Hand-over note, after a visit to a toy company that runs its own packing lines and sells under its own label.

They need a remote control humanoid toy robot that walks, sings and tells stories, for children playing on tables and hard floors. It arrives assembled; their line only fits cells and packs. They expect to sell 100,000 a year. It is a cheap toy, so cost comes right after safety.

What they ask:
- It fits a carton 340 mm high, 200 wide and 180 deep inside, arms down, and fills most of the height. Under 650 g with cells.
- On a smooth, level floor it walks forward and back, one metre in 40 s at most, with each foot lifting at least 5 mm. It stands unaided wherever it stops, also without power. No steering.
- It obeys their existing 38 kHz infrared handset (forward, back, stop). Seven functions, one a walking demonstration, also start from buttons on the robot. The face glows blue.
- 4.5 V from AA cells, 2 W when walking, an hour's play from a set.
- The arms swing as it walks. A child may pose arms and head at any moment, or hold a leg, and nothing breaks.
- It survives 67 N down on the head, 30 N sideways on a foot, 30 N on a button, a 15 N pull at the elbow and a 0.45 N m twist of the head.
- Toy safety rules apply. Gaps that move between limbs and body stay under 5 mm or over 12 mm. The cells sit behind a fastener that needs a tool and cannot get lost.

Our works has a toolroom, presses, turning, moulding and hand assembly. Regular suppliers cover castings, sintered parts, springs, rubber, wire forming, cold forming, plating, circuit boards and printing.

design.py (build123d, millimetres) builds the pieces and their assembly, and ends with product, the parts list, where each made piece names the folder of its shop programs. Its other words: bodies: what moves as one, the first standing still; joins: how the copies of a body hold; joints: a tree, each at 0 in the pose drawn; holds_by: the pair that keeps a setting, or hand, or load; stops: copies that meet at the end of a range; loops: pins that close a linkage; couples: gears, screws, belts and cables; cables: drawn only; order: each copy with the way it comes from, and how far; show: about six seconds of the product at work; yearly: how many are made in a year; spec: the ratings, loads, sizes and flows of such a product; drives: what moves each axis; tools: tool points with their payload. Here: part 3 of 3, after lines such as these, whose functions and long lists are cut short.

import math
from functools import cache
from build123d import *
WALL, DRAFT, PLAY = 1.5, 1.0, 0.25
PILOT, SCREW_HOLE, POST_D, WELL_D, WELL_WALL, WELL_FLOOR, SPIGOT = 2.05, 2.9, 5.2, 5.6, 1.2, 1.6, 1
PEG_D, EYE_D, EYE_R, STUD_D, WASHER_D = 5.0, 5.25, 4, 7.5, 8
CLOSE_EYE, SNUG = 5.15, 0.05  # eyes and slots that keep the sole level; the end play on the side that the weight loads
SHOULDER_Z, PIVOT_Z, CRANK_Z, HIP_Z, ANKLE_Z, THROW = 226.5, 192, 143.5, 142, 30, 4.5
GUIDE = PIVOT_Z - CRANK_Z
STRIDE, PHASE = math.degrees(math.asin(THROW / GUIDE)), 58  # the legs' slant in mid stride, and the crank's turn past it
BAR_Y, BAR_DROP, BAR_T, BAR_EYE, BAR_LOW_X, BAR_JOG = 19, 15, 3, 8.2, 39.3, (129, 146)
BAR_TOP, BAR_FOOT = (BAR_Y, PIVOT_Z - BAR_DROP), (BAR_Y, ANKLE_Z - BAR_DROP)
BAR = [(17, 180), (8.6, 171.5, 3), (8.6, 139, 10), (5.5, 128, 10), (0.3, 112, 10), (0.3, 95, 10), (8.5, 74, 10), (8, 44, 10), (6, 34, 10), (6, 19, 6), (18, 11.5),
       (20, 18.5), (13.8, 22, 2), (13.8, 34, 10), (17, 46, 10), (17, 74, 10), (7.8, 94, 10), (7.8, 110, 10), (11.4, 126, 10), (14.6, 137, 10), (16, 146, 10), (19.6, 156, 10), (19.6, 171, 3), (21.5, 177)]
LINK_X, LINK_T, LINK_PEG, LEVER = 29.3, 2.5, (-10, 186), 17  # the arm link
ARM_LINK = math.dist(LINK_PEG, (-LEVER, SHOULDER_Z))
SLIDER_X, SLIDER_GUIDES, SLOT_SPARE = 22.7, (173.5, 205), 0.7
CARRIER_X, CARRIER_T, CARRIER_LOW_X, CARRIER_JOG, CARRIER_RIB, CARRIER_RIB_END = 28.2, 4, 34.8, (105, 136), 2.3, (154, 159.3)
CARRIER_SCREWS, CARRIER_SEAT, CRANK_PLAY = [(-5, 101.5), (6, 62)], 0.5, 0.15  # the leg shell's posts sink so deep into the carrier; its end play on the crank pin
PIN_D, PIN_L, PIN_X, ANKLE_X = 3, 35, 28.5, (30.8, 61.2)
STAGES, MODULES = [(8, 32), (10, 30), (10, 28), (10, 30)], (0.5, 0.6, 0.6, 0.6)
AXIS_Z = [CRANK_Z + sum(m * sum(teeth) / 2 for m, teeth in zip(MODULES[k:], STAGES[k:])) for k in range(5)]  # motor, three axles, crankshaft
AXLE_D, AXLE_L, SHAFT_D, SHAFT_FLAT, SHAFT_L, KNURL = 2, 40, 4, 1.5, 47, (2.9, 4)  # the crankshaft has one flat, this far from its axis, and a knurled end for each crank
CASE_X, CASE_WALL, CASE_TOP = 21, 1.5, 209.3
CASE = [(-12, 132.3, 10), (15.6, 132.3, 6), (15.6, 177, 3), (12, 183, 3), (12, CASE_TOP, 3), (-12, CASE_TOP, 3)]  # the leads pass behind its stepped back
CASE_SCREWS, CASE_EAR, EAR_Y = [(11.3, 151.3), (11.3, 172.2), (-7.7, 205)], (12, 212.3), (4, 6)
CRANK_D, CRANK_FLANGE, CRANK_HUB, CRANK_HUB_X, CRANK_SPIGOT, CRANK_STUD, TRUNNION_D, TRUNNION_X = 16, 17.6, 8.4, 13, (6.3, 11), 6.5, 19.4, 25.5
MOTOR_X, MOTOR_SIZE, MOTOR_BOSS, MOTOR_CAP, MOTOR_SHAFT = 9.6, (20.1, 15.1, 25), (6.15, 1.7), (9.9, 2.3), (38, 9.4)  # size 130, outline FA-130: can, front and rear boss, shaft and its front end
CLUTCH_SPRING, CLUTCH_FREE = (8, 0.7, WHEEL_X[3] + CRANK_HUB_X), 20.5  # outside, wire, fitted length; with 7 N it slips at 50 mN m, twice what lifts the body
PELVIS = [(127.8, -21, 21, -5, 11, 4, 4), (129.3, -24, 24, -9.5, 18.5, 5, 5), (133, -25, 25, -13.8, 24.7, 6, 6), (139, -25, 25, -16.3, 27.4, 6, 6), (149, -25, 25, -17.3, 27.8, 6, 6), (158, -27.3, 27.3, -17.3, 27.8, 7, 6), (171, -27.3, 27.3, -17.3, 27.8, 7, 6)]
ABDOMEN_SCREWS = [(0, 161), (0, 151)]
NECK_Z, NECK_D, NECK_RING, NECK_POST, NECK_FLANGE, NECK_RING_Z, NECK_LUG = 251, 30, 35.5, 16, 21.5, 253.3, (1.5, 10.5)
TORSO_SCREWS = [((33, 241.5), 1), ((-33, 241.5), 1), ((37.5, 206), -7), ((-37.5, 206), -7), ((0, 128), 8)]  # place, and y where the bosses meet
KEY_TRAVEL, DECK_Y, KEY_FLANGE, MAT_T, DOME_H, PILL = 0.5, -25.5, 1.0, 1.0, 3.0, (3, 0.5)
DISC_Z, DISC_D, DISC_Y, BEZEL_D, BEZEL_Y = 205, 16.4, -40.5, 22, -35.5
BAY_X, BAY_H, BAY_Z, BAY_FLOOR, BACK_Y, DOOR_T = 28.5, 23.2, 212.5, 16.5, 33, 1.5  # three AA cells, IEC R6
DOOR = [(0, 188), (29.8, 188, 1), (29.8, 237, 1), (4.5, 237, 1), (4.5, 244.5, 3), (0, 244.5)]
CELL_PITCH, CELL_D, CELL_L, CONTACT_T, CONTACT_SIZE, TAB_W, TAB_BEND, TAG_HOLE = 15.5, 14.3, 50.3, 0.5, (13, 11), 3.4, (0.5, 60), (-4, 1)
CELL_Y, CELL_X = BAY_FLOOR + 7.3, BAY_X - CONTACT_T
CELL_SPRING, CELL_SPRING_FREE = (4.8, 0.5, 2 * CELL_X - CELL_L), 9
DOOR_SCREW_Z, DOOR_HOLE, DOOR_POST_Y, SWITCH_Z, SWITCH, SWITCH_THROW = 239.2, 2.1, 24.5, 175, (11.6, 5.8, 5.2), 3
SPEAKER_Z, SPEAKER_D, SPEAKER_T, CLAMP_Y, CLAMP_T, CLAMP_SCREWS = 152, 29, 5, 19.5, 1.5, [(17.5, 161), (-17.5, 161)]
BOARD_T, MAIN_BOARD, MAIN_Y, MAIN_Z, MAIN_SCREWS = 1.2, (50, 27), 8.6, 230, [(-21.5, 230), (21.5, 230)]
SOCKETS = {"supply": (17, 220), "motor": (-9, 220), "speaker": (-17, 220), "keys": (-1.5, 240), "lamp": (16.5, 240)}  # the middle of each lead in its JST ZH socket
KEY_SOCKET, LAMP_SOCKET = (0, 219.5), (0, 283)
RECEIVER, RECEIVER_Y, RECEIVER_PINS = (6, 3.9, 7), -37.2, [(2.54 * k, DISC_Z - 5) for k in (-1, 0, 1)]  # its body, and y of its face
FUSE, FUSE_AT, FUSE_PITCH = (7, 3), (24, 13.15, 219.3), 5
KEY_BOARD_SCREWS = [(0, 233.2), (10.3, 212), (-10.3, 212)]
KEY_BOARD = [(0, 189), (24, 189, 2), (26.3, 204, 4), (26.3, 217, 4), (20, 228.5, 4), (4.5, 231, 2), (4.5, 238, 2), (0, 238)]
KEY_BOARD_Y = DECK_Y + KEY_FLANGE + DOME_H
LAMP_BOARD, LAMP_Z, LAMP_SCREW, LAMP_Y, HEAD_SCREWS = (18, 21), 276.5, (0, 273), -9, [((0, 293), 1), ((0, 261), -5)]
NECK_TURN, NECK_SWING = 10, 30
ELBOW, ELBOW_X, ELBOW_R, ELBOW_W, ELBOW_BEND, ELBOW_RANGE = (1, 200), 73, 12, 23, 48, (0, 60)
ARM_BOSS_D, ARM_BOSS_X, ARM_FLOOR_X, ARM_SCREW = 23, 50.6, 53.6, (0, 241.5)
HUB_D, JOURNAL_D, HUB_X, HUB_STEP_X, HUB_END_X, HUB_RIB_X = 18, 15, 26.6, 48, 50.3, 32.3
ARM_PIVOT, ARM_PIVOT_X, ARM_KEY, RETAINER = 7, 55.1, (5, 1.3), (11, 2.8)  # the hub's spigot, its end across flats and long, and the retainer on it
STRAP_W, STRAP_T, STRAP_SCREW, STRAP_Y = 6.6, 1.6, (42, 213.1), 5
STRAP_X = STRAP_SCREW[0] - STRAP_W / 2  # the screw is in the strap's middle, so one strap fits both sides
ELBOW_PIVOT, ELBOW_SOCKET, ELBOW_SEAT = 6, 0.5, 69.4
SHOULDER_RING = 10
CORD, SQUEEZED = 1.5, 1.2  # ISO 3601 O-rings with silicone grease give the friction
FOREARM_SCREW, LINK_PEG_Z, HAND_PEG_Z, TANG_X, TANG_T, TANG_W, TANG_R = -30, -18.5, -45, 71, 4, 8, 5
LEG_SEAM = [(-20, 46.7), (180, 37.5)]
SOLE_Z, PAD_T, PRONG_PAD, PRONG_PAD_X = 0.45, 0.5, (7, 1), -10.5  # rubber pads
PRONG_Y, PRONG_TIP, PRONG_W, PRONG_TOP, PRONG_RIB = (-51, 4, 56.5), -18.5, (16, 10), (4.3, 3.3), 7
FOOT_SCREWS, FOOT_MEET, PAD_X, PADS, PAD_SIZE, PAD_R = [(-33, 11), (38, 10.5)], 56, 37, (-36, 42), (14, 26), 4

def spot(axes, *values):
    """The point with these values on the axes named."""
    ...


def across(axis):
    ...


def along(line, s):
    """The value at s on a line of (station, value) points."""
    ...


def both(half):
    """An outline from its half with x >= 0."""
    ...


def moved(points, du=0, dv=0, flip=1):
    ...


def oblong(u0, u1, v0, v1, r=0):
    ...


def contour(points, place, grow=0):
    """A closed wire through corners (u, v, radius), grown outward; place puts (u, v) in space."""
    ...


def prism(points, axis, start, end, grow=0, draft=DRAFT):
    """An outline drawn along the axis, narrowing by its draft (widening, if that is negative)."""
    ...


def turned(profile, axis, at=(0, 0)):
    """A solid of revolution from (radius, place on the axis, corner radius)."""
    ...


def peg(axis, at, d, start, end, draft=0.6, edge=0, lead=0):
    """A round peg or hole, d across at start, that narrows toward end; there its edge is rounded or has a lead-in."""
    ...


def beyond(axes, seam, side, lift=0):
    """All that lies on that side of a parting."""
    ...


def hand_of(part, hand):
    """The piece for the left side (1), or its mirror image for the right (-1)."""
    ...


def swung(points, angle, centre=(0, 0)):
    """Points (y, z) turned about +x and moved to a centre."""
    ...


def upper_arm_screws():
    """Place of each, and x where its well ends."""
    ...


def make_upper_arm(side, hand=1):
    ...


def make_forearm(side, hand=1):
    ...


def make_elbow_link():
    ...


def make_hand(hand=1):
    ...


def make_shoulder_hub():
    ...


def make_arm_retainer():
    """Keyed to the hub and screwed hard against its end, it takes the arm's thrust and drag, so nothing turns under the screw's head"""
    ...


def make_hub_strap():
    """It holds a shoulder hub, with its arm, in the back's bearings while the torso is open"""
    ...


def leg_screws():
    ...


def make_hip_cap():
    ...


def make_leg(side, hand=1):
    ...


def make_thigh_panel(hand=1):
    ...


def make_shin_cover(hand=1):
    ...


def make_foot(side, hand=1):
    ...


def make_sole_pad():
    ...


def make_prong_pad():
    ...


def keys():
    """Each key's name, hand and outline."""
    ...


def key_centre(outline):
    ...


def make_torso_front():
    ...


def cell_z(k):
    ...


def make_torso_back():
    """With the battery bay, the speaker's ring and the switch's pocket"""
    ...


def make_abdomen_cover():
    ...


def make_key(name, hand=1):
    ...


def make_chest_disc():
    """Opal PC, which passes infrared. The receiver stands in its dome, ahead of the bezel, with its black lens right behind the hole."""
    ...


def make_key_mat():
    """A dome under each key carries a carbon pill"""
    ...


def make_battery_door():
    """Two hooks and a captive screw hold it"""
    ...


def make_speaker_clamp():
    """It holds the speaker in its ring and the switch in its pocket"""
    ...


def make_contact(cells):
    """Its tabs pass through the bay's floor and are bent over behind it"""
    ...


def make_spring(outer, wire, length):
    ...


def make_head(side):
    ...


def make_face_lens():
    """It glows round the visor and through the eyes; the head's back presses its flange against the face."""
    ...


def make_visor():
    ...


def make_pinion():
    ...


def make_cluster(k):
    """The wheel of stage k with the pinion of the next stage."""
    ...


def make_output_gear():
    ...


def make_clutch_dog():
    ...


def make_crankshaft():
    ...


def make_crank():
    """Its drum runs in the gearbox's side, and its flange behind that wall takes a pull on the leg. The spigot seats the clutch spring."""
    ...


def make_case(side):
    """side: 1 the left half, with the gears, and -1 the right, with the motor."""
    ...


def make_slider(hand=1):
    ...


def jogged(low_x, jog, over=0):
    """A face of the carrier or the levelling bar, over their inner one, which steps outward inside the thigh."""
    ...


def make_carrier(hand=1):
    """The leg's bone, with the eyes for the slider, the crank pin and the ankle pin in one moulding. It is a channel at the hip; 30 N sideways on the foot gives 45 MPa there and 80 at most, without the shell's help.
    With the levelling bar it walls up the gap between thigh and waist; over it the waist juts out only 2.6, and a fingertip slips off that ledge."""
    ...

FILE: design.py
def make_levelling_bar(hand=1):
    """With the carrier, which is of the same nylon and swells alike, it makes a parallelogram that keeps the sole level."""
    if hand < 0:
        return hand_of(make_levelling_bar(), hand)
    with BuildPart() as bar:
        add(prism(BAR, "x", CARRIER_X, BAR_LOW_X + BAR_T, draft=0.6))
        add([peg("x", at, BAR_EYE, CARRIER_X, BAR_LOW_X + BAR_T) for at in (BAR_TOP, BAR_FOOT)])
        add([beyond("zyx", jogged(BAR_LOW_X, BAR_JOG), -1), beyond("zyx", jogged(BAR_LOW_X, BAR_JOG, BAR_T), 1)], mode=Mode.SUBTRACT)
        add([peg("x", at, CLOSE_EYE, CARRIER_X - 1, BAR_LOW_X + BAR_T + 1, 0) for at in (BAR_TOP, BAR_FOOT)], mode=Mode.SUBTRACT)
    return bar.part


def make_arm_link():
    with BuildPart() as link:
        with BuildSketch(Plane.YZ):
            with Locations((0, ARM_LINK / 2)):
                Rectangle(4.5, ARM_LINK)
            with Locations((0, 0), (0, ARM_LINK)):
                Circle(EYE_R)
                Circle(EYE_D / 2, mode=Mode.SUBTRACT)
        extrude(amount=LINK_T)
    return link.part


# Bare boards


def make_board(outline, holes, origin_z, pins=()):
    with BuildPart() as board:
        with BuildSketch():
            add(Face(contour(moved(outline, dv=-origin_z), Vector)))
            with Locations(moved(holes, dv=-origin_z)):
                Circle(SCREW_HOLE / 2, mode=Mode.SUBTRACT)
            for at in moved(pins, dv=-origin_z):
                with Locations(at):
                    Circle(0.45, mode=Mode.SUBTRACT)
        extrude(amount=BOARD_T, dir=(0, 0, 1))
    return board.part


def board_outline(size, z):
    return oblong(-size[0] / 2, size[0] / 2, z - size[1] / 2, z + size[1] / 2, 1.5)


def make_main_board():
    return make_board(board_outline(MAIN_BOARD, MAIN_Z), MAIN_SCREWS, MAIN_Z)


def make_key_board():
    return make_board(both(KEY_BOARD), KEY_BOARD_SCREWS, DISC_Z, RECEIVER_PINS)


def make_lamp_board():
    return make_board(board_outline(LAMP_BOARD, LAMP_Z), [LAMP_SCREW], LAMP_Z)


# Bought parts


def make_screw(length, head=4.9):
    """Tapping screw 2.6 with a cross recess; a wider head is a washer head."""
    washer = [(head / 2, 0.6), (2.45, 0.7)] if head > 4.9 else []
    with BuildPart() as screw:
        add(turned([(0, -length), (0.25, -length), (1.3, 2.08 - length), (1.3, 0), (head / 2, 0), *washer, (2.45, 1.25), (1.65, 2.16), (0, 2.16)], "z"))
        with BuildSketch(Plane.XY.offset(2.16)):
            Rectangle(2.6, 0.6)
            Rectangle(0.6, 2.6)
        extrude(amount=-1.2, mode=Mode.SUBTRACT)
    return screw.part


def make_receiver():
    """TSOP34838, with its leads bent back."""
    (wide, deep, high), middle = RECEIVER, RECEIVER_Y + RECEIVER[1] / 2
    with BuildPart() as receiver:
        add(prism(oblong(-wide / 2, wide / 2, DISC_Z + 3 - high, DISC_Z + 3), "y", RECEIVER_Y, RECEIVER_Y + deep, draft=0))
        add(peg("y", (0, DISC_Z), 4.6, RECEIVER_Y, RECEIVER_Y - 1.7, 0, 1.6))
        for x, z in RECEIVER_PINS:
            add(prism([(middle, DISC_Z), (middle, z - 0.3, 0.8), (KEY_BOARD_Y + 2.2, z - 0.3), (KEY_BOARD_Y + 2.2, z + 0.3), (middle + 0.6, z + 0.3), (middle + 0.6, DISC_Z)], "x", x - 0.3, x + 0.3, draft=0))
    return receiver.part


def make_fuse():
    """One lead is soldered to the plus contact's tag."""
    (d, thick), (x, y, z) = FUSE, FUSE_AT
    with BuildPart() as fuse:
        add(turned([(0, y - thick / 2), (d / 2, y - thick / 2, 1), (d / 2, y + thick / 2, 1), (0, y + thick / 2)], "y", (x, z)))
        add([peg("z", (x + way * FUSE_PITCH / 2, y), 0.5, z, cell_z(0) + over, 0) for way, over in ((1, 1.6), (-1, -2))])
    return fuse.part


def make_pill():
    with BuildPart() as pill:
        Cylinder(PILL[0] / 2, PILL[1], align=(Align.CENTER, Align.CENTER, Align.MIN))
    return pill.part


def make_pin(d, length):
    with BuildPart() as pin:
        Cylinder(d / 2, length, align=(Align.CENTER, Align.CENTER, Align.MIN))
        chamfer(pin.edges().filter_by(GeomType.CIRCLE), d / 10)
    return pin.part


def make_ring(bore):
    with BuildPart() as ring:
        Torus((bore + CORD) / 2, CORD / 2)
    return ring.part


def make_cell():
    with BuildPart() as cell:
        Cylinder(CELL_D / 2, CELL_L - 1.2, align=(Align.CENTER, Align.CENTER, Align.MIN))
        chamfer(cell.edges().filter_by(GeomType.CIRCLE), 0.4)
        Cylinder(2.55, CELL_L, align=(Align.CENTER, Align.CENTER, Align.MIN))
    return cell.part


MOTOR_TAG = (MOTOR_X - MOTOR_SIZE[2] + 2.5, 2.2, MOTOR_SIZE[1] / 2 + 3)


def make_motor():
    (wide, flat, long), (x, y, z) = MOTOR_SIZE, MOTOR_TAG
    with BuildPart() as can:
        with BuildSketch(Plane.YZ.offset(MOTOR_X)):
            Circle(wide / 2)
            Rectangle(wide, flat, mode=Mode.INTERSECT)
        extrude(amount=-long)
        add([peg("x", (0, 0), MOTOR_BOSS[0], MOTOR_X, MOTOR_X + MOTOR_BOSS[1], 0), peg("x", (0, 0), MOTOR_CAP[0], MOTOR_X - long, MOTOR_X - long - MOTOR_CAP[1], 0)])
        with Locations((x, y, z - 2), (x, -y, z - 2)):
            Box(2.2, 0.3, 4)
        add(peg("x", (0, 0), AXLE_D + 0.05, -CASE_X, CASE_X, 0), mode=Mode.SUBTRACT)
    return can.part


def make_motor_shaft():
    long, front = MOTOR_SHAFT
    with BuildPart() as shaft:
        add(peg("x", (0, 0), AXLE_D, MOTOR_X + front - long, MOTOR_X + front, 0, lead=0.2))
    return shaft.part


def make_speaker():
    r = SPEAKER_D / 2
    with BuildPart() as speaker:
        add(turned([(0, 0), (7, 0), (7, 2), (r - 2, 3), (r, 3), (r, SPEAKER_T), (r - 1.5, SPEAKER_T), (4, SPEAKER_T - 1.2), (0, SPEAKER_T - 0.6)], "y"))
        with Locations((3, 2, 10.5), (-3, 2, 10.5)):
            Box(2, 2, 2.5)
    return speaker.part


def make_switch():
    w, h, deep = SWITCH
    with BuildPart() as switch:
        Box(w, deep, h, align=(Align.CENTER, Align.MIN, Align.CENTER))
        with Locations((0, deep, 0)):
            Box(SWITCH_THROW + 3, 6, 3.1, mode=Mode.SUBTRACT)
        with GridLocations(3, 0, 3, 1):
            Box(0.8, 3.3, 0.4, align=(Align.CENTER, Align.MAX, Align.CENTER))
    return switch.part


def make_switch_knob():
    with BuildPart() as knob:
        Box(3, 9, 3, align=(Align.CENTER, Align.MIN, Align.CENTER))
    return knob.part



SIDES = {1: "left", -1: "right"}
UPRIGHT = Rot(90, 0, 0)  # a board, with its top side to the front
CRANK_PIN = {hand: swung([(-hand * THROW, 0)], PHASE)[0] for hand in SIDES}
SLANT = {hand: math.degrees(math.asin(y / GUIDE)) for hand, (y, _) in CRANK_PIN.items()}
LIFTED = {hand: z + math.sqrt(GUIDE**2 - y**2) - GUIDE for hand, (y, z) in CRANK_PIN.items()}
RISE = (PIVOT_Z - ANKLE_Z) * (math.cos(math.radians(SLANT[1])) - 1) - LIFTED[1]
BODY = Pos(0, 0, RISE)
HEAD = BODY * Rot(0, 0, NECK_TURN)
FOREARMS = BODY * Pos(0, *ELBOW) * Rot(-ELBOW_BEND, 0, 0)


def slider_place(hand):
    return BODY * Pos(0, 0, LIFTED[hand])

def swing(hand, y, z):
    return slider_place(hand) * Pos(0, y, z) * Rot(SLANT[hand], 0, 0) * Pos(0, -y, -z)


def leg_place(hand):
    return swing(hand, 0, PIVOT_Z)


def in_leg(hand, y, z):
    return (leg_place(hand) * Pos(0, y, z)).position


def foot_place(hand):
    return Pos(in_leg(hand, 0, ANKLE_Z) - Vector(0, 0, ANKLE_Z))


def facing(axis, at, level, way):
    """For a screw, pin or ring whose own z points that way along the axis."""
    return Plane(spot(across(axis), *at, level), z_dir=spot(across(axis), 0, 0, way)).location


def sideways(hand, at, x, way):
    return facing("x", at, hand * x, hand * way)


def flat_link(hand, x, thickness=LINK_T):
    return Pos(x if hand > 0 else -x - thickness, 0, 0)


def hub_angle(hand):
    ahead, below = -LINK_PEG[0], SHOULDER_Z - LINK_PEG[1] - LIFTED[hand]
    span = math.hypot(ahead, below)
    return math.degrees(math.atan2(below, ahead) - math.acos((LEVER**2 + span**2 - ARM_LINK**2) / (2 * LEVER * span)))


def hub_place(hand):
    return BODY * Pos(0, 0, SHOULDER_Z) * Rot(hub_angle(hand), 0, 0) * Rot(0, 90 - 90 * hand, 0)


def lever_end(hand):
    return swung([(-LEVER, 0)], hub_angle(hand), (0, SHOULDER_Z))[0]


def arm_link_place(hand):
    (y, z), (top_y, top_z) = LINK_PEG, lever_end(hand)
    return slider_place(hand) * flat_link(hand, LINK_X) * Pos(0, y, z) * Rot(math.degrees(math.atan2(y - top_y, top_z - z - LIFTED[hand])), 0, 0)


def contact_place(hand, z):
    return BODY * Plane((hand * BAY_X, BAY_FLOOR, z), x_dir=(0, 1, 0), z_dir=(-hand, 0, 0)).location


def pad_place(hand, x, y, thickness):
    rise = 0.6 * DRAFT
    return foot_place(hand) * Pos(hand * x, y, SOLE_Z - thickness + (along(LEG_SEAM, 0) - x) * math.tan(math.radians(rise))) * Rot(0, hand * rise, 0)


def screws():
    """Each screw's job, with its kind, body, places and the way it comes from."""
    back, front = [0, 1, 0], [0, -1, 0]
    jobs = {
        "torso": ("Screw", "torso", [BODY * facing("y", at, meet + WELL_FLOOR, 1) for at, meet in TORSO_SCREWS], back),
        "case": ("Screw", "torso", [BODY * facing("x", at, -SPIGOT - WELL_FLOOR, -1) for at in CASE_SCREWS], [-1, 0, 0]),
        "ears": ("Screw", "torso", [BODY * facing("y", (hand * CASE_EAR[0], CASE_EAR[1]), EAR_Y[0], -1) for hand in SIDES], front),
        "abdomen": ("Screw", "torso", [BODY * facing("y", at, PELVIS[-1][3] + WALL + 0.02, 1) for at in ABDOMEN_SCREWS], back),
        "door": ("Door screw", "torso", [BODY * facing("y", (0, DOOR_SCREW_Z), BACK_Y, 1)], back),
        "head": ("Screw", "head", [HEAD * facing("y", at, meet + WELL_FLOOR, 1) for at, meet in HEAD_SCREWS], HEAD_BACK),
        "main board": ("Short screw", "torso", [BODY * facing("y", at, MAIN_Y - BOARD_T, -1) for at in MAIN_SCREWS], front),
        "key board": ("Short screw", "torso", [BODY * facing("y", at, KEY_BOARD_Y + BOARD_T, 1) for at in KEY_BOARD_SCREWS], back),
        "clamp": ("Short screw", "torso", [BODY * facing("y", at, CLAMP_Y - CLAMP_T, -1) for at in CLAMP_SCREWS], front),
        "lamp board": ("Short screw", "head", [HEAD * facing("y", LAMP_SCREW, LAMP_Y + BOARD_T, 1)], HEAD_BACK),
    }
    for hand, name in SIDES.items():
        inner, outer = [-hand, 0, 0], [hand, 0, 0]
        jobs |= {
            f"{name} upper arm": ("Screw", f"{name} upper arm", [BODY * sideways(hand, ARM_SCREW, upper_arm_screws()[0][1] - WELL_FLOOR, -1)], inner),
            f"{name} elbow": ("Long screw", f"{name} upper arm", [BODY * sideways(hand, ELBOW, ELBOW_SEAT, -1)], inner),
            f"{name} forearm": ("Long screw", f"{name} forearm", [FOREARMS * sideways(hand, (0, FOREARM_SCREW), TANG_X - WELL_FLOOR, -1)], inner),
            f"{name} leg": ("Screw", f"{name} leg", [leg_place(hand) * sideways(hand, at, meet - WELL_FLOOR, -1) for at, meet in leg_screws()], inner),
            f"{name} foot": ("Screw", f"{name} foot", [foot_place(hand) * sideways(hand, at, FOOT_MEET - WELL_FLOOR, -1) for at in FOOT_SCREWS], inner),
            f"{name} carrier": ("Screw", f"{name} leg", [leg_place(hand) * sideways(hand, at, CARRIER_LOW_X + CARRIER_SEAT + WELL_FLOOR, 1) for at in CARRIER_SCREWS], outer),
            f"{name} crank": ("Washer screw", "crank", [BODY * Pos(0, 0, CRANK_Z) * sideways(hand, CRANK_PIN[hand], CARRIER_X + CARRIER_T + CRANK_PLAY, 1)], outer),
            f"{name} guides": ("Washer screw", "torso", [BODY * sideways(hand, (0, z), SLIDER_X + LINK_T + SNUG, 1) for z in SLIDER_GUIDES], outer),
            f"{name} pivot": ("Washer screw", f"{name} slider", [slider_place(hand) * sideways(hand, (0, PIVOT_Z), CARRIER_X + CARRIER_T + SNUG, 1)], outer),
            f"{name} bar": ("Washer screw", f"{name} foot", [foot_place(hand) * sideways(hand, BAR_FOOT, BAR_LOW_X + BAR_T + PLAY, 1)], outer),
            f"{name} hub": ("Screw", f"{name} hub", [BODY * sideways(hand, (0, SHOULDER_Z), ARM_PIVOT_X + RETAINER[1], 1)], outer),
            f"{name} strap": ("Short screw", "torso", [BODY * facing("y", (hand * STRAP_SCREW[0], STRAP_SCREW[1]), STRAP_Y - STRAP_T, -1)], front),
        }
    return jobs


HEAD_BACK = [-math.sin(math.radians(NECK_TURN)), math.cos(math.radians(NECK_TURN)), 0]
SCREWS = screws()


def screw_places(kind):
    return [place for k, _, places, _ in SCREWS.values() if k == kind for place in places]


def screw_names(job):
    kind, _, places, _ = SCREWS[job]
    first = sum(len(SCREWS[j][2]) for j in list(SCREWS)[: list(SCREWS).index(job)] if SCREWS[j][0] == kind)
    return [f"{kind}-{first + k + 1}" for k in range(len(places))]


if __name__ == "__main__":
    screw, short_screw, long_screw, washer_screw = make_screw(8), make_screw(7), make_screw(12), make_screw(6, WASHER_D)
    crank, hub, arm_link, elbow_link, pad = make_crank(), make_shoulder_hub(), make_arm_link(), make_elbow_link(), make_sole_pad()
    retainer, strap, hip_cap = make_arm_retainer(), make_hub_strap(), make_hip_cap()
    axle, ankle_pin, cell, cell_spring, end_contact, bridge = make_pin(AXLE_D, AXLE_L), make_pin(PIN_D, PIN_L), make_cell(), make_spring(*CELL_SPRING), make_contact(1), make_contact(2)
    shoulder_ring, elbow_ring, prong_pad, pill = make_ring(SHOULDER_RING), make_ring(ELBOW_PIVOT), make_prong_pad(), make_pill()
    turn, hips = {1: Rot(), -1: Rot(0, 0, 180)}, BODY * Pos(0, 0, CRANK_Z) * Rot(PHASE, 0, 0)
    assembly = Compound(children=[
        BODY * make_torso_back(),  # Torso back-1
        BODY * make_torso_front(),  # Torso front-1
        BODY * make_abdomen_cover(),  # Abdomen cover-1
        BODY * make_key("centre"),  # Centre key-1
        BODY * make_key("upper"),  # Left upper key-1
        BODY * make_key("upper", -1),  # Right upper key-1
        BODY * make_key("side"),  # Left side key-1
        BODY * make_key("side", -1),  # Right side key-1
        BODY * make_key("lower"),  # Left lower key-1
        BODY * make_key("lower", -1),  # Right lower key-1
        BODY * Pos(0, 0, DISC_Z) * make_chest_disc(),  # Chest disc-1
        BODY * make_key_mat(),  # Key mat-1
        *[BODY * facing("y", key_centre(outline), KEY_BOARD_Y - KEY_TRAVEL, -1) * pill for _, _, outline in keys()],  # Carbon pill
        BODY * Pos(0, KEY_BOARD_Y + BOARD_T, DISC_Z) * UPRIGHT * make_key_board(),  # Key board-1
        BODY * make_receiver(),  # Receiver-1
        BODY * Pos(0, MAIN_Y, MAIN_Z) * UPRIGHT * make_main_board(),  # Main board-1
        BODY * Pos(0, CLAMP_Y, SPEAKER_Z) * make_speaker(),  # Speaker-1
        BODY * Pos(0, CLAMP_Y, SWITCH_Z) * make_switch(),  # Switch-1
        BODY * Pos(SWITCH_THROW / 2, CLAMP_Y + SWITCH[2] - 2.95, SWITCH_Z) * make_switch_knob(),  # Switch knob-1
        BODY * Pos(0, CLAMP_Y, 0) * make_speaker_clamp(),  # Speaker clamp-1
        *[contact_place(hand, cell_z(1 - hand)) * end_contact for hand in SIDES],  # End contact
        *[contact_place(hand, cell_z(1 + hand / 2)) * bridge for hand in SIDES],  # Bridge contact
        BODY * make_fuse(),  # Fuse-1
        *[BODY * sideways((-1) ** k, (CELL_Y, cell_z(k)), -CELL_X, 1) * cell_spring for k in range(3)],  # Cell spring
        *[BODY * sideways((-1) ** k, (CELL_Y, cell_z(k)), CELL_X - CELL_L, 1) * cell for k in range(3)],  # Cell
        BODY * make_battery_door(),  # Battery door-1
        BODY * make_case(1),  # Left gearbox half-1
        BODY * make_case(-1),  # Right gearbox half-1
        BODY * Pos(0, 0, AXIS_Z[0]) * make_motor(),  # Motor-1
        BODY * Pos(0, 0, AXIS_Z[0]) * make_motor_shaft(),  # Motor shaft-1
        BODY * Pos(0, 0, AXIS_Z[0]) * make_pinion(),  # Pinion-1
        BODY * Pos(0, 0, AXIS_Z[1]) * make_cluster(0),  # First gear-1
        BODY * Pos(0, 0, AXIS_Z[2]) * make_cluster(1),  # Second gear-1
        BODY * Pos(0, 0, AXIS_Z[3]) * make_cluster(2),  # Third gear-1
        *[BODY * facing("x", (0, z), -AXLE_L / 2, 1) * axle for z in AXIS_Z[1:4]],  # Axle
        hips * make_output_gear(),  # Output gear-1
        hips * make_clutch_dog(),  # Clutch dog-1
        BODY * facing("x", (0, CRANK_Z), -CRANK_HUB_X, 1) * make_spring(*CLUTCH_SPRING),  # Clutch spring-1
        hips * make_crankshaft(),  # Crankshaft-1
        *[hips * turn[hand] * crank for hand in SIDES],  # Crank
        slider_place(1) * make_slider(),  # Left slider-1
        slider_place(-1) * make_slider(-1),  # Right slider-1
        leg_place(1) * make_carrier(),  # Left leg carrier-1
        leg_place(-1) * make_carrier(-1),  # Right leg carrier-1
        swing(1, *BAR_TOP) * make_levelling_bar(),  # Left levelling bar-1
        swing(-1, *BAR_TOP) * make_levelling_bar(-1),  # Right levelling bar-1
        leg_place(1) * make_leg(-1),  # Left leg inner-1
        leg_place(1) * make_leg(1),  # Left leg outer-1
        leg_place(1) * make_thigh_panel(),  # Left thigh panel-1
        leg_place(1) * make_shin_cover(),  # Left shin cover-1
        leg_place(-1) * make_leg(-1, -1),  # Right leg inner-1
        leg_place(-1) * make_leg(1, -1),  # Right leg outer-1
        leg_place(-1) * make_thigh_panel(-1),  # Right thigh panel-1
        leg_place(-1) * make_shin_cover(-1),  # Right shin cover-1
        *[leg_place(hand) * turn[hand] * hip_cap for hand in SIDES],  # Hip cap
        foot_place(1) * make_foot(-1),  # Left foot inner-1
        foot_place(1) * make_foot(1),  # Left foot outer-1
        foot_place(-1) * make_foot(-1, -1),  # Right foot inner-1
        foot_place(-1) * make_foot(1, -1),  # Right foot outer-1
        *[foot_place(hand) * sideways(hand, (0, ANKLE_Z), PIN_X, 1) * ankle_pin for hand in SIDES],  # Ankle pin
        *[pad_place(hand, PAD_X, y, PAD_T) * pad for hand in SIDES for y in PADS],  # Sole pad
        *[pad_place(hand, PRONG_PAD_X, y, PRONG_PAD[1]) * prong_pad for hand in SIDES for y in PRONG_Y[::2]],  # Prong pad
        *[arm_link_place(hand) * arm_link for hand in SIDES],  # Arm link
        *[hub_place(hand) * hub for hand in SIDES],  # Shoulder hub
        *[hub_place(hand) * retainer for hand in SIDES],  # Arm retainer
        *[BODY * flat_link(hand, STRAP_X, STRAP_W) * Pos(0, 0, SHOULDER_Z) * strap for hand in SIDES],  # Hub strap
        *[BODY * sideways(hand, (0, SHOULDER_Z), HUB_END_X + SQUEEZED / 2, 1) * shoulder_ring for hand in SIDES],  # Shoulder ring
        BODY * make_upper_arm(-1),  # Left upper arm inner-1
        BODY * make_upper_arm(1),  # Left upper arm outer-1
        BODY * make_upper_arm(-1, -1),  # Right upper arm inner-1
        BODY * make_upper_arm(1, -1),  # Right upper arm outer-1
        *[BODY * sideways(hand, ELBOW, TANG_X + TANG_T + SQUEEZED / 2, 1) * elbow_ring for hand in SIDES],  # Elbow ring
        *[FOREARMS * flat_link(hand, TANG_X, TANG_T) * elbow_link for hand in SIDES],  # Elbow link
        FOREARMS * make_forearm(-1),  # Left forearm inner-1
        FOREARMS * make_forearm(1),  # Left forearm outer-1
        FOREARMS * make_hand(),  # Left hand-1
        FOREARMS * make_forearm(-1, -1),  # Right forearm inner-1
        FOREARMS * make_forearm(1, -1),  # Right forearm outer-1
        FOREARMS * make_hand(-1),  # Right hand-1
        BODY * Pos(0, 0, NECK_RING_Z) * make_ring(NECK_POST),  # Neck ring-1
        HEAD * make_head(-1),  # Head front-1
        HEAD * make_head(1),  # Head back-1
        HEAD * make_face_lens(),  # Face lens-1
        HEAD * make_visor(),  # Visor-1
        HEAD * Pos(0, LAMP_Y + BOARD_T, LAMP_Z) * UPRIGHT * make_lamp_board(),  # Lamp board-1
        *[place * screw for place in screw_places("Screw")],  # Screw
        *[place * short_screw for place in screw_places("Short screw")],  # Short screw
        *[place * long_screw for place in screw_places("Long screw")],  # Long screw
        *[place * washer_screw for place in screw_places("Washer screw")],  # Washer screw
        screw_places("Door screw")[0] * screw,  # Door screw-1
    ])


# The product

X, Y, Z, FRONT = [1, 0, 0], [0, 1, 0], [0, 0, 1], [0, -1, 0]
WHITE, BLACK, ACETAL = "#ece9e6 plastic", "#1b1b20 plastic", "acetal (POM)"
MOTOR, SWITCH_NAME = "size 130 brushed DC motor 4.5 V 0.5 W, with knurled shaft and suppression capacitors", "slide switch SPDT 6 V 1 A"
KEY_NAMES = [(f"{SIDES[hand]} {name}" if name != "centre" else name) + " key" for name, hand, _ in keys()]


def made(material, finish, *names, **more):
    return {name: {"folder": name.lower().replace(" ", "_"), "material": material, "finish": finish, **more} for name in names}


def paired(*names):
    return [f"{side} {name}" for side in ("Left", "Right") for name in names]


def put(copies, way=None, travel=60, **more):
    return {"put": [copies] if isinstance(copies, str) else copies, **({"from": way, "travel": travel} if way else {}), **more}


def drive_in(job):
    return put(screw_names(job), SCREWS[job][3], 45)


def limb(hand):
    """Bodies, joints, loops and steps of assembly on one side."""
    n, side, k, out, inward = SIDES[hand], SIDES[hand].capitalize(), 1 if hand > 0 else 2, [hand, 0, 0], [-hand, 0, 0]
    at = lambda x, y, z, place=BODY: list((place * Pos(hand * x, y, z)).position)
    link, plate, slider, foot, hub = LINK_X + LINK_T / 2, CARRIER_X + BAR_T / 2, slider_place(hand), foot_place(hand), hub_angle(hand)
    own = lambda *names: [f"{side} {name}-1" for name in names]
    bodies = {
        f"{n} slider": own("slider"),
        f"{n} leg": [*own("leg carrier", "leg inner", "leg outer", "thigh panel", "shin cover"), f"Hip cap-{k}"],
        f"{n} bar": own("levelling bar"),
        f"{n} foot": [*own("foot inner", "foot outer"), f"Ankle pin-{k}", *(f"{kind} pad-{2 * k - j}" for kind in ("Sole", "Prong") for j in (1, 0))],
        f"{n} arm link": [f"Arm link-{k}"],
        f"{n} hub": [f"Shoulder hub-{k}", f"Shoulder ring-{k}", f"Arm retainer-{k}"],
        f"{n} upper arm": [*own("upper arm inner", "upper arm outer"), f"Elbow ring-{k}"],
        f"{n} forearm": [*own("forearm inner", "forearm outer", "hand"), f"Elbow link-{k}"],
    }
    hinge = lambda name, on, moves, point, **more: {"name": f"{n} {name}", "type": "hinge", "on": on, "moves": f"{n} {moves}", "at": point, "axis": X, **more}
    stride, rock = [-STRIDE - SLANT[hand], STRIDE - SLANT[hand]], math.degrees(math.asin(THROW / LEVER)) + 1
    joints = [
        {"name": f"{n} hip lift", "type": "slide", "on": "torso", "moves": f"{n} slider", "at": at(SLIDER_X, 0, PIVOT_Z), "axis": Z, "range": [-THROW - LIFTED[hand], THROW - LIFTED[hand]]},
        hinge("hip pitch", f"{n} slider", "leg", at(plate, 0, PIVOT_Z, slider), range=stride),
        hinge("ankle", f"{n} leg", "foot", at(along(LEG_SEAM, ANKLE_Z), 0, ANKLE_Z, foot), range=[-stride[1], -stride[0]]),
        hinge("bar pivot", f"{n} slider", "bar", at(plate, *BAR_TOP, slider), range=stride),
        hinge("arm swing", "torso", "hub", at(HUB_STEP_X, 0, SHOULDER_Z), range=[-rock - hub, rock - hub]),
        hinge("link pivot", f"{n} slider", "arm link", at(link, *LINK_PEG, slider), range=[-1, 1]),
        hinge("shoulder", f"{n} hub", "upper arm", at(ARM_BOSS_X, 0, SHOULDER_Z), holds_by=[f"Shoulder ring-{k}", *own("upper arm inner")]),
        hinge("elbow", f"{n} upper arm", "forearm", at(ELBOW_X, *ELBOW), range=[ELBOW_BEND - end for end in ELBOW_RANGE[::-1]], holds_by=[f"Elbow ring-{k}", f"Elbow link-{k}"]),
    ]
    loops = [
        {"between": [f"{n} leg", "crank"], "at": at(plate, 0, CRANK_Z, leg_place(hand)), "axis": X},
        {"between": [f"{n} bar", f"{n} foot"], "at": at(BAR_LOW_X + BAR_T / 2, *BAR_FOOT, foot), "axis": X},
        {"between": [f"{n} arm link", f"{n} hub"], "at": at(link, *lever_end(hand)), "axis": X},
    ]
    stops = [{"joint": f"{n} elbow", "at": ELBOW_BEND - end, "between": [f"Elbow link-{k}", *own("upper arm inner")]} for end in ELBOW_RANGE]
    leg = [put(own("leg inner")), put(own("leg carrier"), out), drive_in(f"{n} carrier"), put(own("levelling bar"), out), put(own("thigh panel"), out), put(own("shin cover"), out), put(own("leg outer"), out), drive_in(f"{n} leg"),
           put(f"Ankle pin-{k}", out), put(own("foot inner"), inward), drive_in(f"{n} bar"), put(own("foot outer"), out), drive_in(f"{n} foot"), put(bodies[f"{n} foot"][3:], [0, 0, -1], 10)]
    arm = [put(f"Shoulder hub-{k}"), put(f"Shoulder ring-{k}", out), put(own("upper arm inner"), out), put(f"Arm retainer-{k}", out), drive_in(f"{n} hub"), put(own("forearm inner"), inward), put(f"Elbow link-{k}", out), put(own("hand"), out),
           put(f"Elbow ring-{k}", out), put(own("upper arm outer"), out), drive_in(f"{n} upper arm"), drive_in(f"{n} elbow"), put(own("forearm outer"), out), drive_in(f"{n} forearm")]
    return {"bodies": bodies, "joints": joints, "loops": loops, "stops": stops, "groups": [{"group": f"{n} leg", "steps": leg}, {"group": f"{n} arm", "steps": arm}],
            "hang leg": [put(own("slider"), out), drive_in(f"{n} guides"), put(f"@{n} leg", out, 120), drive_in(f"{n} pivot"), drive_in(f"{n} crank"), put(f"Hip cap-{k}", out, 20)],
            "hang arm": [put(f"@{n} arm", FRONT, 120), put(f"Hub strap-{k}", FRONT), drive_in(f"{n} strap"), put(f"Arm link-{k}", path=[[hand * 4.5, 0, 0], [0, -60, 0]])]}


def wire(colour, d, *points, body="torso"):
    """A lead through points; a point of another body names it first."""
    named = [(p[0], Vector(p[1])) if isinstance(p[0], str) else (body, Vector(p) + BODY.position) for p in points]
    ways = [((b[1] - a[1]).normalized() + (c[1] - b[1]).normalized()).normalized() for a, b, c in zip(named, named[1:], named[2:])]
    ways = [(named[1][1] - named[0][1]).normalized(), *ways, (named[-1][1] - named[-2][1]).normalized()]
    return {"d": d, "finish": f"{colour} plastic", "through": [[on, list(p), list(way)] for (on, p), way in zip(named, ways)]}


def plug(socket, off=0):
    """The last two points of a lead into a socket of the main board."""
    (x, z), face = SOCKETS[socket], MAIN_Y - BOARD_T
    return (x + off, face - 7, z), (x + off, face - 1, z)


LIMBS = [limb(hand) for hand in SIDES]
PILLS = [f"Carbon pill-{k + 1}" for k in range(len(KEY_NAMES))]
SPRING_PLATES = ["Bridge contact-2", "Bridge contact-1", "End contact-2"]
gathered = lambda key: [item for side in LIMBS for item in side[key]]
GEARS = ["rotor", "first gear", "second gear", "third gear", "crank"]
GEAR_COPIES = ["Pinion-1", "First gear-1", "Second gear-1", "Third gear-1", "Output gear-1"]
BODIES = {
    "torso": ["Torso back-1"],
    "crank": ["Crankshaft-1", "Crank-1", "Crank-2", "Clutch dog-1", "Output gear-1", "Clutch spring-1"],  # the output gear slips on the dog if a leg is blocked
    "rotor": ["Motor shaft-1", "Pinion-1"],
    **{gear: [copy] for gear, copy in zip(GEARS[1:4], GEAR_COPIES[1:4])},
    **LIMBS[0]["bodies"], **LIMBS[1]["bodies"],
    "head": ["Head front-1", "Head back-1", "Face lens-1", "Visor-1", "Lamp board-1"],
    **{key: [f"{key.capitalize()}-1"] for key in KEY_NAMES},
    "switch knob": ["Switch knob-1"],
}
BODIES = {body: copies + [name for job in SCREWS if SCREWS[job][1] == body for name in screw_names(job)] for body, copies in BODIES.items()}
TAG_X, TAG_Y, PIN_Y, KEY_BACK = BAY_X - 2.3, BAY_FLOOR - 3.2, CLAMP_Y - 3, KEY_BOARD_Y + BOARD_T
LANE_Y = (CASE[4][0] + BAY_FLOOR - WALL) / 2  # between the gearbox and the battery bay, far from the links
KEY_LOOP = [(7.5, -8.5, 219.7), (14, -8.5, 222.5), (19, -8.5, 230), (15, -9.5, 238), (5, -11, 241), (-8, -11.5, 240.5), (-18, -11, 235), (-19, -10, 227), (-12, -9, 223), (-4, -8.5, 226.5), (-1.5, -7.5, 233)]
PIN1 = -0.75  # plus, in the main board's sockets; the lamp board's socket faces the other way
in_head = lambda x, y, z: ("head", tuple((HEAD * Pos(x, y, z)).position))

product = {
    "name": "MAX remote control walking toy robot",
    "yearly": 100000,
    "pieces": {
        **made("ABS", WHITE, "Torso back", "Torso front", "Battery door", "Head front", "Head back", "Speaker clamp", "Hip cap", "Hub strap"),
        **made("ABS", WHITE, *paired("leg inner", "leg outer", "foot inner", "foot outer", "upper arm inner", "upper arm outer", "forearm inner", "forearm outer", "hand")),
        **made("ABS", BLACK, "Abdomen cover", *paired("thigh panel", "shin cover")),
        **made("ABS", "#2b2b30 plastic", *(key.capitalize() for key in KEY_NAMES)),
        **made("ABS", "grey plastic", *paired("gearbox half")),
        **made("PC", "opal white plastic", "Chest disc"),
        **made("PC", "#071160 plastic", "Visor"),
        **made("PC", "#6fe3ff plastic", "Face lens"),
        **made(ACETAL, "white plastic", "Pinion", "Second gear", "Output gear", "Crank", "Shoulder hub", "Arm retainer", "Arm link", *paired("slider")),
        **made("PA6-GF30", WHITE, "Elbow link", *paired("leg carrier", "levelling bar")),
        **made("PA6", "#e6dcc0 plastic", "First gear", "Third gear", "Clutch dog"),
        **made("silicone", "grey rubber", "Key mat"),
        **made("rubber", "grey rubber", "Sole pad", "Prong pad"),
        **made("bolt steel 23MnB4", "steel", "Crankshaft"),
        **made("steel DC01", "nickel", "End contact", "Bridge contact", set=True),
        **made("spring steel", "steel", "Clutch spring"),
        **made("spring steel", "nickel", "Cell spring"),
        **made("FR4", "green", "Main board", "Key board", "Lamp board"),
        "Motor": {"bought": MOTOR, "material": "steel", "finish": "zinc steel", "grams": 17},
        "Motor shaft": {"bought": MOTOR, "material": "steel", "finish": "steel", "grams": 0.8},
        "Speaker": {"bought": "speaker 29 mm 32 ohm 0.5 W", "material": "steel", "finish": "zinc steel", "grams": 6},
        "Switch": {"bought": SWITCH_NAME, "material": "steel", "finish": "zinc steel", "grams": 0.7},
        "Switch knob": {"bought": SWITCH_NAME, "material": "PA6", "finish": BLACK, "grams": 0.1},
        "Receiver": {"bought": "infrared receiver TSOP34838, 38 kHz, 3.3 V", "material": "PC", "finish": "black plastic", "grams": 0.4},
        "Fuse": {"bought": "radial resettable fuse 0.75 A 16 V", "material": "PC", "finish": "#d9b23a plastic", "grams": 0.3},
        "Cell": {"bought": "CELL AA"},
        "Axle": {"bought": f"ISO2338 {AXLE_D}x{AXLE_L}"},
        "Ankle pin": {"bought": f"ISO2338 {PIN_D}x{PIN_L}"},
        "Shoulder ring": {"bought": f"ORING {SHOULDER_RING}x{CORD}"},
        "Elbow ring": {"bought": f"ORING {ELBOW_PIVOT}x{CORD}"},
        "Neck ring": {"bought": "ORING 16x1.5"},
        "Screw": {"bought": "TAPPING 2.6x8"},
        "Short screw": {"bought": "TAPPING 2.6x7"},
        "Long screw": {"bought": "TAPPING 2.6x12"},
        "Door screw": {"bought": "captive tapping screw 2.6 x 8 for plastics", "material": "steel", "finish": "zinc steel", "grams": 0.5, "threads": [{"male": True, "d": 2.6, "pitch": -1.17, "from": [0, 0, 0], "to": [0, 0, -8]}]},  # it cuts its way through the door, then turns freely there on a neck of 1.9, drawn plain
        "Carbon pill": {"bought": "conductive silicone keypad pill 3 x 0.5", "material": "silicone", "finish": "black rubber", "grams": 0.005},
        "Washer screw": {"bought": "washer-head tapping screw 2.6 x 6 for plastics", "material": "steel", "finish": "zinc steel", "grams": 0.6, "threads": [{"male": True, "d": 2.6, "pitch": -1.17, "from": [0, 0, 0], "to": [0, 0, -6]}]},
    },
    "bodies": BODIES,
    "joins": [
        ["Pinion-1", "Motor shaft-1", "press"], ["Visor-1", "Face lens-1", "glue"], ["Receiver-1", "Key board-1", "solder"], ["Fuse-1", "End contact-1", "solder"],
        ["Hip cap-1", "Left leg outer-1", "glue"], ["Hip cap-2", "Right leg outer-1", "glue"],
        *[[pill, "Key mat-1", "glue"] for pill in PILLS],  # they are cured into the mat, and move with its domes
        *[[copy, "Crankshaft-1", "press"] for copy in ("Crank-1", "Crank-2", "Clutch dog-1")],
        *[[f"{kind} contact-{k}", "Torso back-1", "stake"] for kind in ("End", "Bridge") for k in (1, 2)],  # their tabs are bent over
        *[[f"Cell spring-{k + 1}", plate, "solder"] for k, plate in enumerate(SPRING_PLATES)],
        *[[f"{kind} pad-{k + 1}", f"{('Left', 'Right')[k // 2]} foot inner-1", "glue"] for kind in ("Sole", "Prong") for k in range(4)],
    ],
    "joints": [
        *[{"name": gear, "type": "hinge", "on": "torso", "moves": gear, "at": [0, 0, z + RISE], "axis": X} for gear, z in zip(GEARS[::-1], AXIS_Z[::-1])],
        *gathered("joints"),
        {"name": "neck", "type": "hinge", "on": "torso", "moves": "head", "at": [0, 0, NECK_Z + RISE], "axis": Z, "range": [-NECK_SWING - NECK_TURN, NECK_SWING - NECK_TURN], "holds_by": ["Neck ring-1", "Head front-1"]},
        *[{"name": key, "type": "slide", "on": "torso", "moves": key, "at": [key_centre(o)[0], DECK_Y, key_centre(o)[1] + RISE], "axis": Y, "range": [0, KEY_TRAVEL]} for key, (_, _, o) in zip(KEY_NAMES, keys())],
        {"name": "power switch", "type": "slide", "on": "torso", "moves": "switch knob", "at": [0, CLAMP_Y + SWITCH[2], SWITCH_Z + RISE], "axis": X, "range": [-SWITCH_THROW, 0], "holds_by": ["Switch knob-1", "Switch-1"]},
    ],
    "loops": gathered("loops"),
    "stops": [*gathered("stops"), *[{"joint": "neck", "at": way * NECK_SWING - NECK_TURN, "between": ["Head back-1", "Torso back-1"]} for way in (1, -1)],
              *[{"joint": key, "at": KEY_TRAVEL, "between": [f"{key.capitalize()}-1", "Key mat-1"]} for key in KEY_NAMES]],  # the dome folds until its pill meets the board
    "couples": [{"follows": GEARS[k], "drive": GEARS[k + 1], "ratio": -STAGES[k][1] / STAGES[k][0], "between": GEAR_COPIES[k : k + 2]} for k in (3, 2, 1, 0)],
    "drives": [{"joint": "crank", "by": ["Motor-1", "Motor shaft-1"], "rated": 0.04, "peak": 0.05, "speed": 210, "brake": False}],  # 1 mN m at 3500 rpm through 100.8 to 1 at 60%; the clutch sets the peak
    "tools": [{"on": f"{name.capitalize()} hand-1", "at": list((FOREARMS * Pos(hand * 66, 0, -75)).position), "payload_kg": 0} for hand, name in SIDES.items()],

    # Supply and leads
    #   4.5 V from three AA cells, 0.6 A walking and singing, through a 0.75 A resettable fuse on the plus contact and the slide switch, which cuts everything, to J1 and a polarity guard on the main board
    #   3.3 V, 30 mA, from the main board's regulator, for the voice controller, its memory and the infrared receiver
    #   motor: bridge of four MOSFETs, 4 A, on J2, two 26 AWG leads; it has no brake or encoder. It takes 0.4 A, and 0.9 A at stall: the controller reads a shunt and stops it after 0.3 s over 0.6 A
    #   speaker: transistor on J3, two leads; head lamps: transistor on J6, two leads up the neck
    #   keys and receiver: controller inputs on J4, one ten-way lead of two bundles, 125 long and laid in a loop, so it is plugged in with the torso's halves 95 apart
    #     it joins like poles: 1 infrared, 2 3.3 V, 3 to 9 keys, 10 ground. The two sockets face each other, with pole 1 at +x on the key board and at -x on the main board, so the bundles change sides
    #   plugs, all JST ZH: lamps 2 poles, motor 3, speaker 4, supply 5, keys 10
    #   The infrared handset (forward, back, stop) is a controller in a case of its own and is left out; the centre key starts the walking demonstration without it
    "cables": [
        wire("red", 1, (FUSE_AT[0] - FUSE_PITCH / 2, FUSE_AT[1], cell_z(0) - 2.5), (17, 12.6, 225), (9, 12.6, 221), (4, 13, 214), (3, LANE_Y, 204), (3, LANE_Y, 188), (1.5, 15.5, 182), (0.5, PIN_Y, 178), (0, PIN_Y, SWITCH_Z)),
        wire("red", 1, (3, PIN_Y, SWITCH_Z), (4, PIN_Y, 178), (5, 15.5, 182), (6, LANE_Y, 188), (9, LANE_Y, 197), (16.5, LANE_Y, 206), (18.5, 11, 211.5), (18.5, 4, 213), (16.8, -2.5, 216), *plug("supply", PIN1)),
        wire("black", 1, (-TAG_X, TAG_Y, cell_z(2)), (-22.5, 13, 200.5), (-19.8, LANE_Y, 206), (-19.5, 11, 211.5), (-19.3, 3, 212), (-13, -5, 212), (6, -7, 213), (17, -5.5, 218), *plug("supply", -PIN1)),
        *[wire(colour, 1, (MOTOR_TAG[0], way * MOTOR_TAG[1], AXIS_Z[0] + MOTOR_TAG[2]), (MOTOR_TAG[0] + 1.5, way * 1.8, 202.3), (-6, way - 0.5, 203.7), (-1.5, way - 1, 205.3), (0, way - 1, 209), (-1, way - 2, 213), (-6 + way, -3, 217), *plug("motor", way * 0.75)) for colour, way in (("yellow", 1), ("blue", -1))],
        *[wire("white", 0.7, (way * 3, CLAMP_Y + 1, SPEAKER_Z + 11), (way * 3, PIN_Y + 0.7, SPEAKER_Z + 12), (way * 2 - 3.5, PIN_Y, 168 + way), *((x + way / 2, y, z) for x, y, z in ((-6.5, PIN_Y, 176), (-7, 15.5, 182), (-7, LANE_Y, 188), (-10, LANE_Y, 198), (-16, LANE_Y, 207), (-17.2, 11, 211.5), (-17.2, 3, 214), (-17, -2, 217))), *plug("speaker", way * 0.75)) for way in (1, -1)],
        *[wire("grey", 1.8, (way * 3.75, KEY_BACK + 1, KEY_SOCKET[1]), (way * 3.75, KEY_BACK + 7, KEY_SOCKET[1]), *((x, y - way, z) for x, y, z in KEY_LOOP), (-way * 2 - 1.5, -5.5, 238.3), *plug("keys", -way * 3.75)) for way in (1, -1)],
        *[wire(colour, 0.8, *plug("lamp", off)[::-1], (12 + off, -4 - off, 241), (4 + off, -2 - off, 245), (2.5 + off, -1, 253), in_head(6.5 + off, -1, 261), in_head(7 + off, 2, 272), in_head(3 + off, 3 + off, 281), in_head(-off, -2, LAMP_SOCKET[1] + off), in_head(-off, LAMP_Y + BOARD_T + 1, LAMP_SOCKET[1]))
          for colour, off in (("red", PIN1), ("blue", -PIN1))],
    ],
    "order": [
        *[{"group": f"contacts {k + 1}", "steps": [put(plate), put(f"Cell spring-{k + 1}", [(-1) ** k, 0, 0], 20)]} for k, plate in enumerate(SPRING_PLATES)],
        {"group": "crankshaft", "steps": [put("Crankshaft-1"), put("Clutch dog-1", X), put("Crank-1", X), *(put(copy, [-1, 0, 0]) for copy in ("Output gear-1", "Clutch spring-1", "Crank-2"))]},
        {"group": "key board", "steps": [put("Key board-1"), put("Receiver-1", FRONT, 20)]},
        {"group": "motor", "steps": [put(["Motor-1", "Motor shaft-1"]), put("Pinion-1", X)]},
        *gathered("groups"),
        {"group": "back", "steps": [put("Torso back-1"), put(["@contacts 1", "@contacts 2", "@contacts 3", "End contact-1"], Y), put("Fuse-1", FRONT), put(["Switch-1", "Switch knob-1"], FRONT), put("Speaker-1", FRONT), put("Speaker clamp-1", FRONT), drive_in("clamp"), put("Main board-1", FRONT), drive_in("main board")]},
        {"group": "mat", "steps": [put("Key mat-1"), put(PILLS, Y, 10)]},
        {"group": "front", "steps": [put("Torso front-1"), put([f"{key.capitalize()}-1" for key in KEY_NAMES], Y), put("Chest disc-1", Y), put("@mat", Y), put("@key board", Y), drive_in("key board"), put("Abdomen cover-1", FRONT), drive_in("abdomen")]},
        {"group": "lens", "steps": [put("Face lens-1"), put("Visor-1", [-v for v in HEAD_BACK]), put("Lamp board-1", HEAD_BACK), drive_in("lamp board")]},
        {"group": "face", "steps": [put("Head front-1"), put("@lens", HEAD_BACK)]},
        put("Right gearbox half-1"), put("@motor", X), put("@crankshaft", X), put("Third gear-1", path=[[0, 0, 8], [0, -60, 0]]), put(["Axle-1", "Axle-2", "Axle-3"], X), put("Second gear-1", X), put("First gear-1", X), put("Left gearbox half-1", X), drive_in("case"),
        *gathered("hang leg"),
        put("@back", Y, 80), drive_in("ears"), *gathered("hang arm"), put("@front", FRONT, 90), drive_in("torso"),
        put("Neck ring-1", in_place="opened"), put("@face", [-v for v in HEAD_BACK]), put("Head back-1", HEAD_BACK), drive_in("head"),  # the ring is stretched over the neck's flange
        put(["Cell-1", "Cell-2", "Cell-3"], Y, 30), put("Battery door-1", Y, 20, turn={"at": [0, BACK_Y, DOOR[0][1] + PLAY + RISE], "axis": X, "angle": -20}, path=[[0, 0.7, 2.2], [0, 30, 0]]), drive_in("door"),
    ],
    "show": [
        {"light": True, "move": {"centre key": KEY_TRAVEL, "neck": -25}, "seconds": 0.6},
        {"move": {"centre key": 0, "neck": -NECK_TURN, "crank": 720}, "seconds": 3, "steady": True},
        {"move": {"left shoulder": -75, "left elbow": -10, "right shoulder": 10, "right elbow": 40, "neck": 18, "crank": 1080}, "seconds": 1.5, "steady": True},
        {"move": {"left shoulder": 0, "left elbow": 0, "right shoulder": -75, "right elbow": 0, "neck": -30, "crank": 1440}, "seconds": 1.5, "steady": True},
    ],
    "spec": {
        "size": [180, None, 300], "grams": 450, "volts": 4.5, "watts": 2,
        "work": [{"drive": "crank", "by": "motor", "out": "left hip lift", "travel": 2 * THROW, "newtons": 5, "rated": 40}],  # one leg lifts the whole robot
        "loads": [{"on": "Left foot inner-1", "newtons": 30, "way": X, "at": list((foot_place(1) * Pos(26, 0, 10)).position)},  # a child spreads the legs
                  {"on": "Head front-1", "newtons": 67, "way": [0, 0, -1]}, {"on": "Centre key-1", "newtons": 30, "way": Y}, {"joint": "left elbow", "newtons": 15}, {"joint": "neck", "newton_metres": 0.45}],  # its push, poke, pull and twist
    },
}
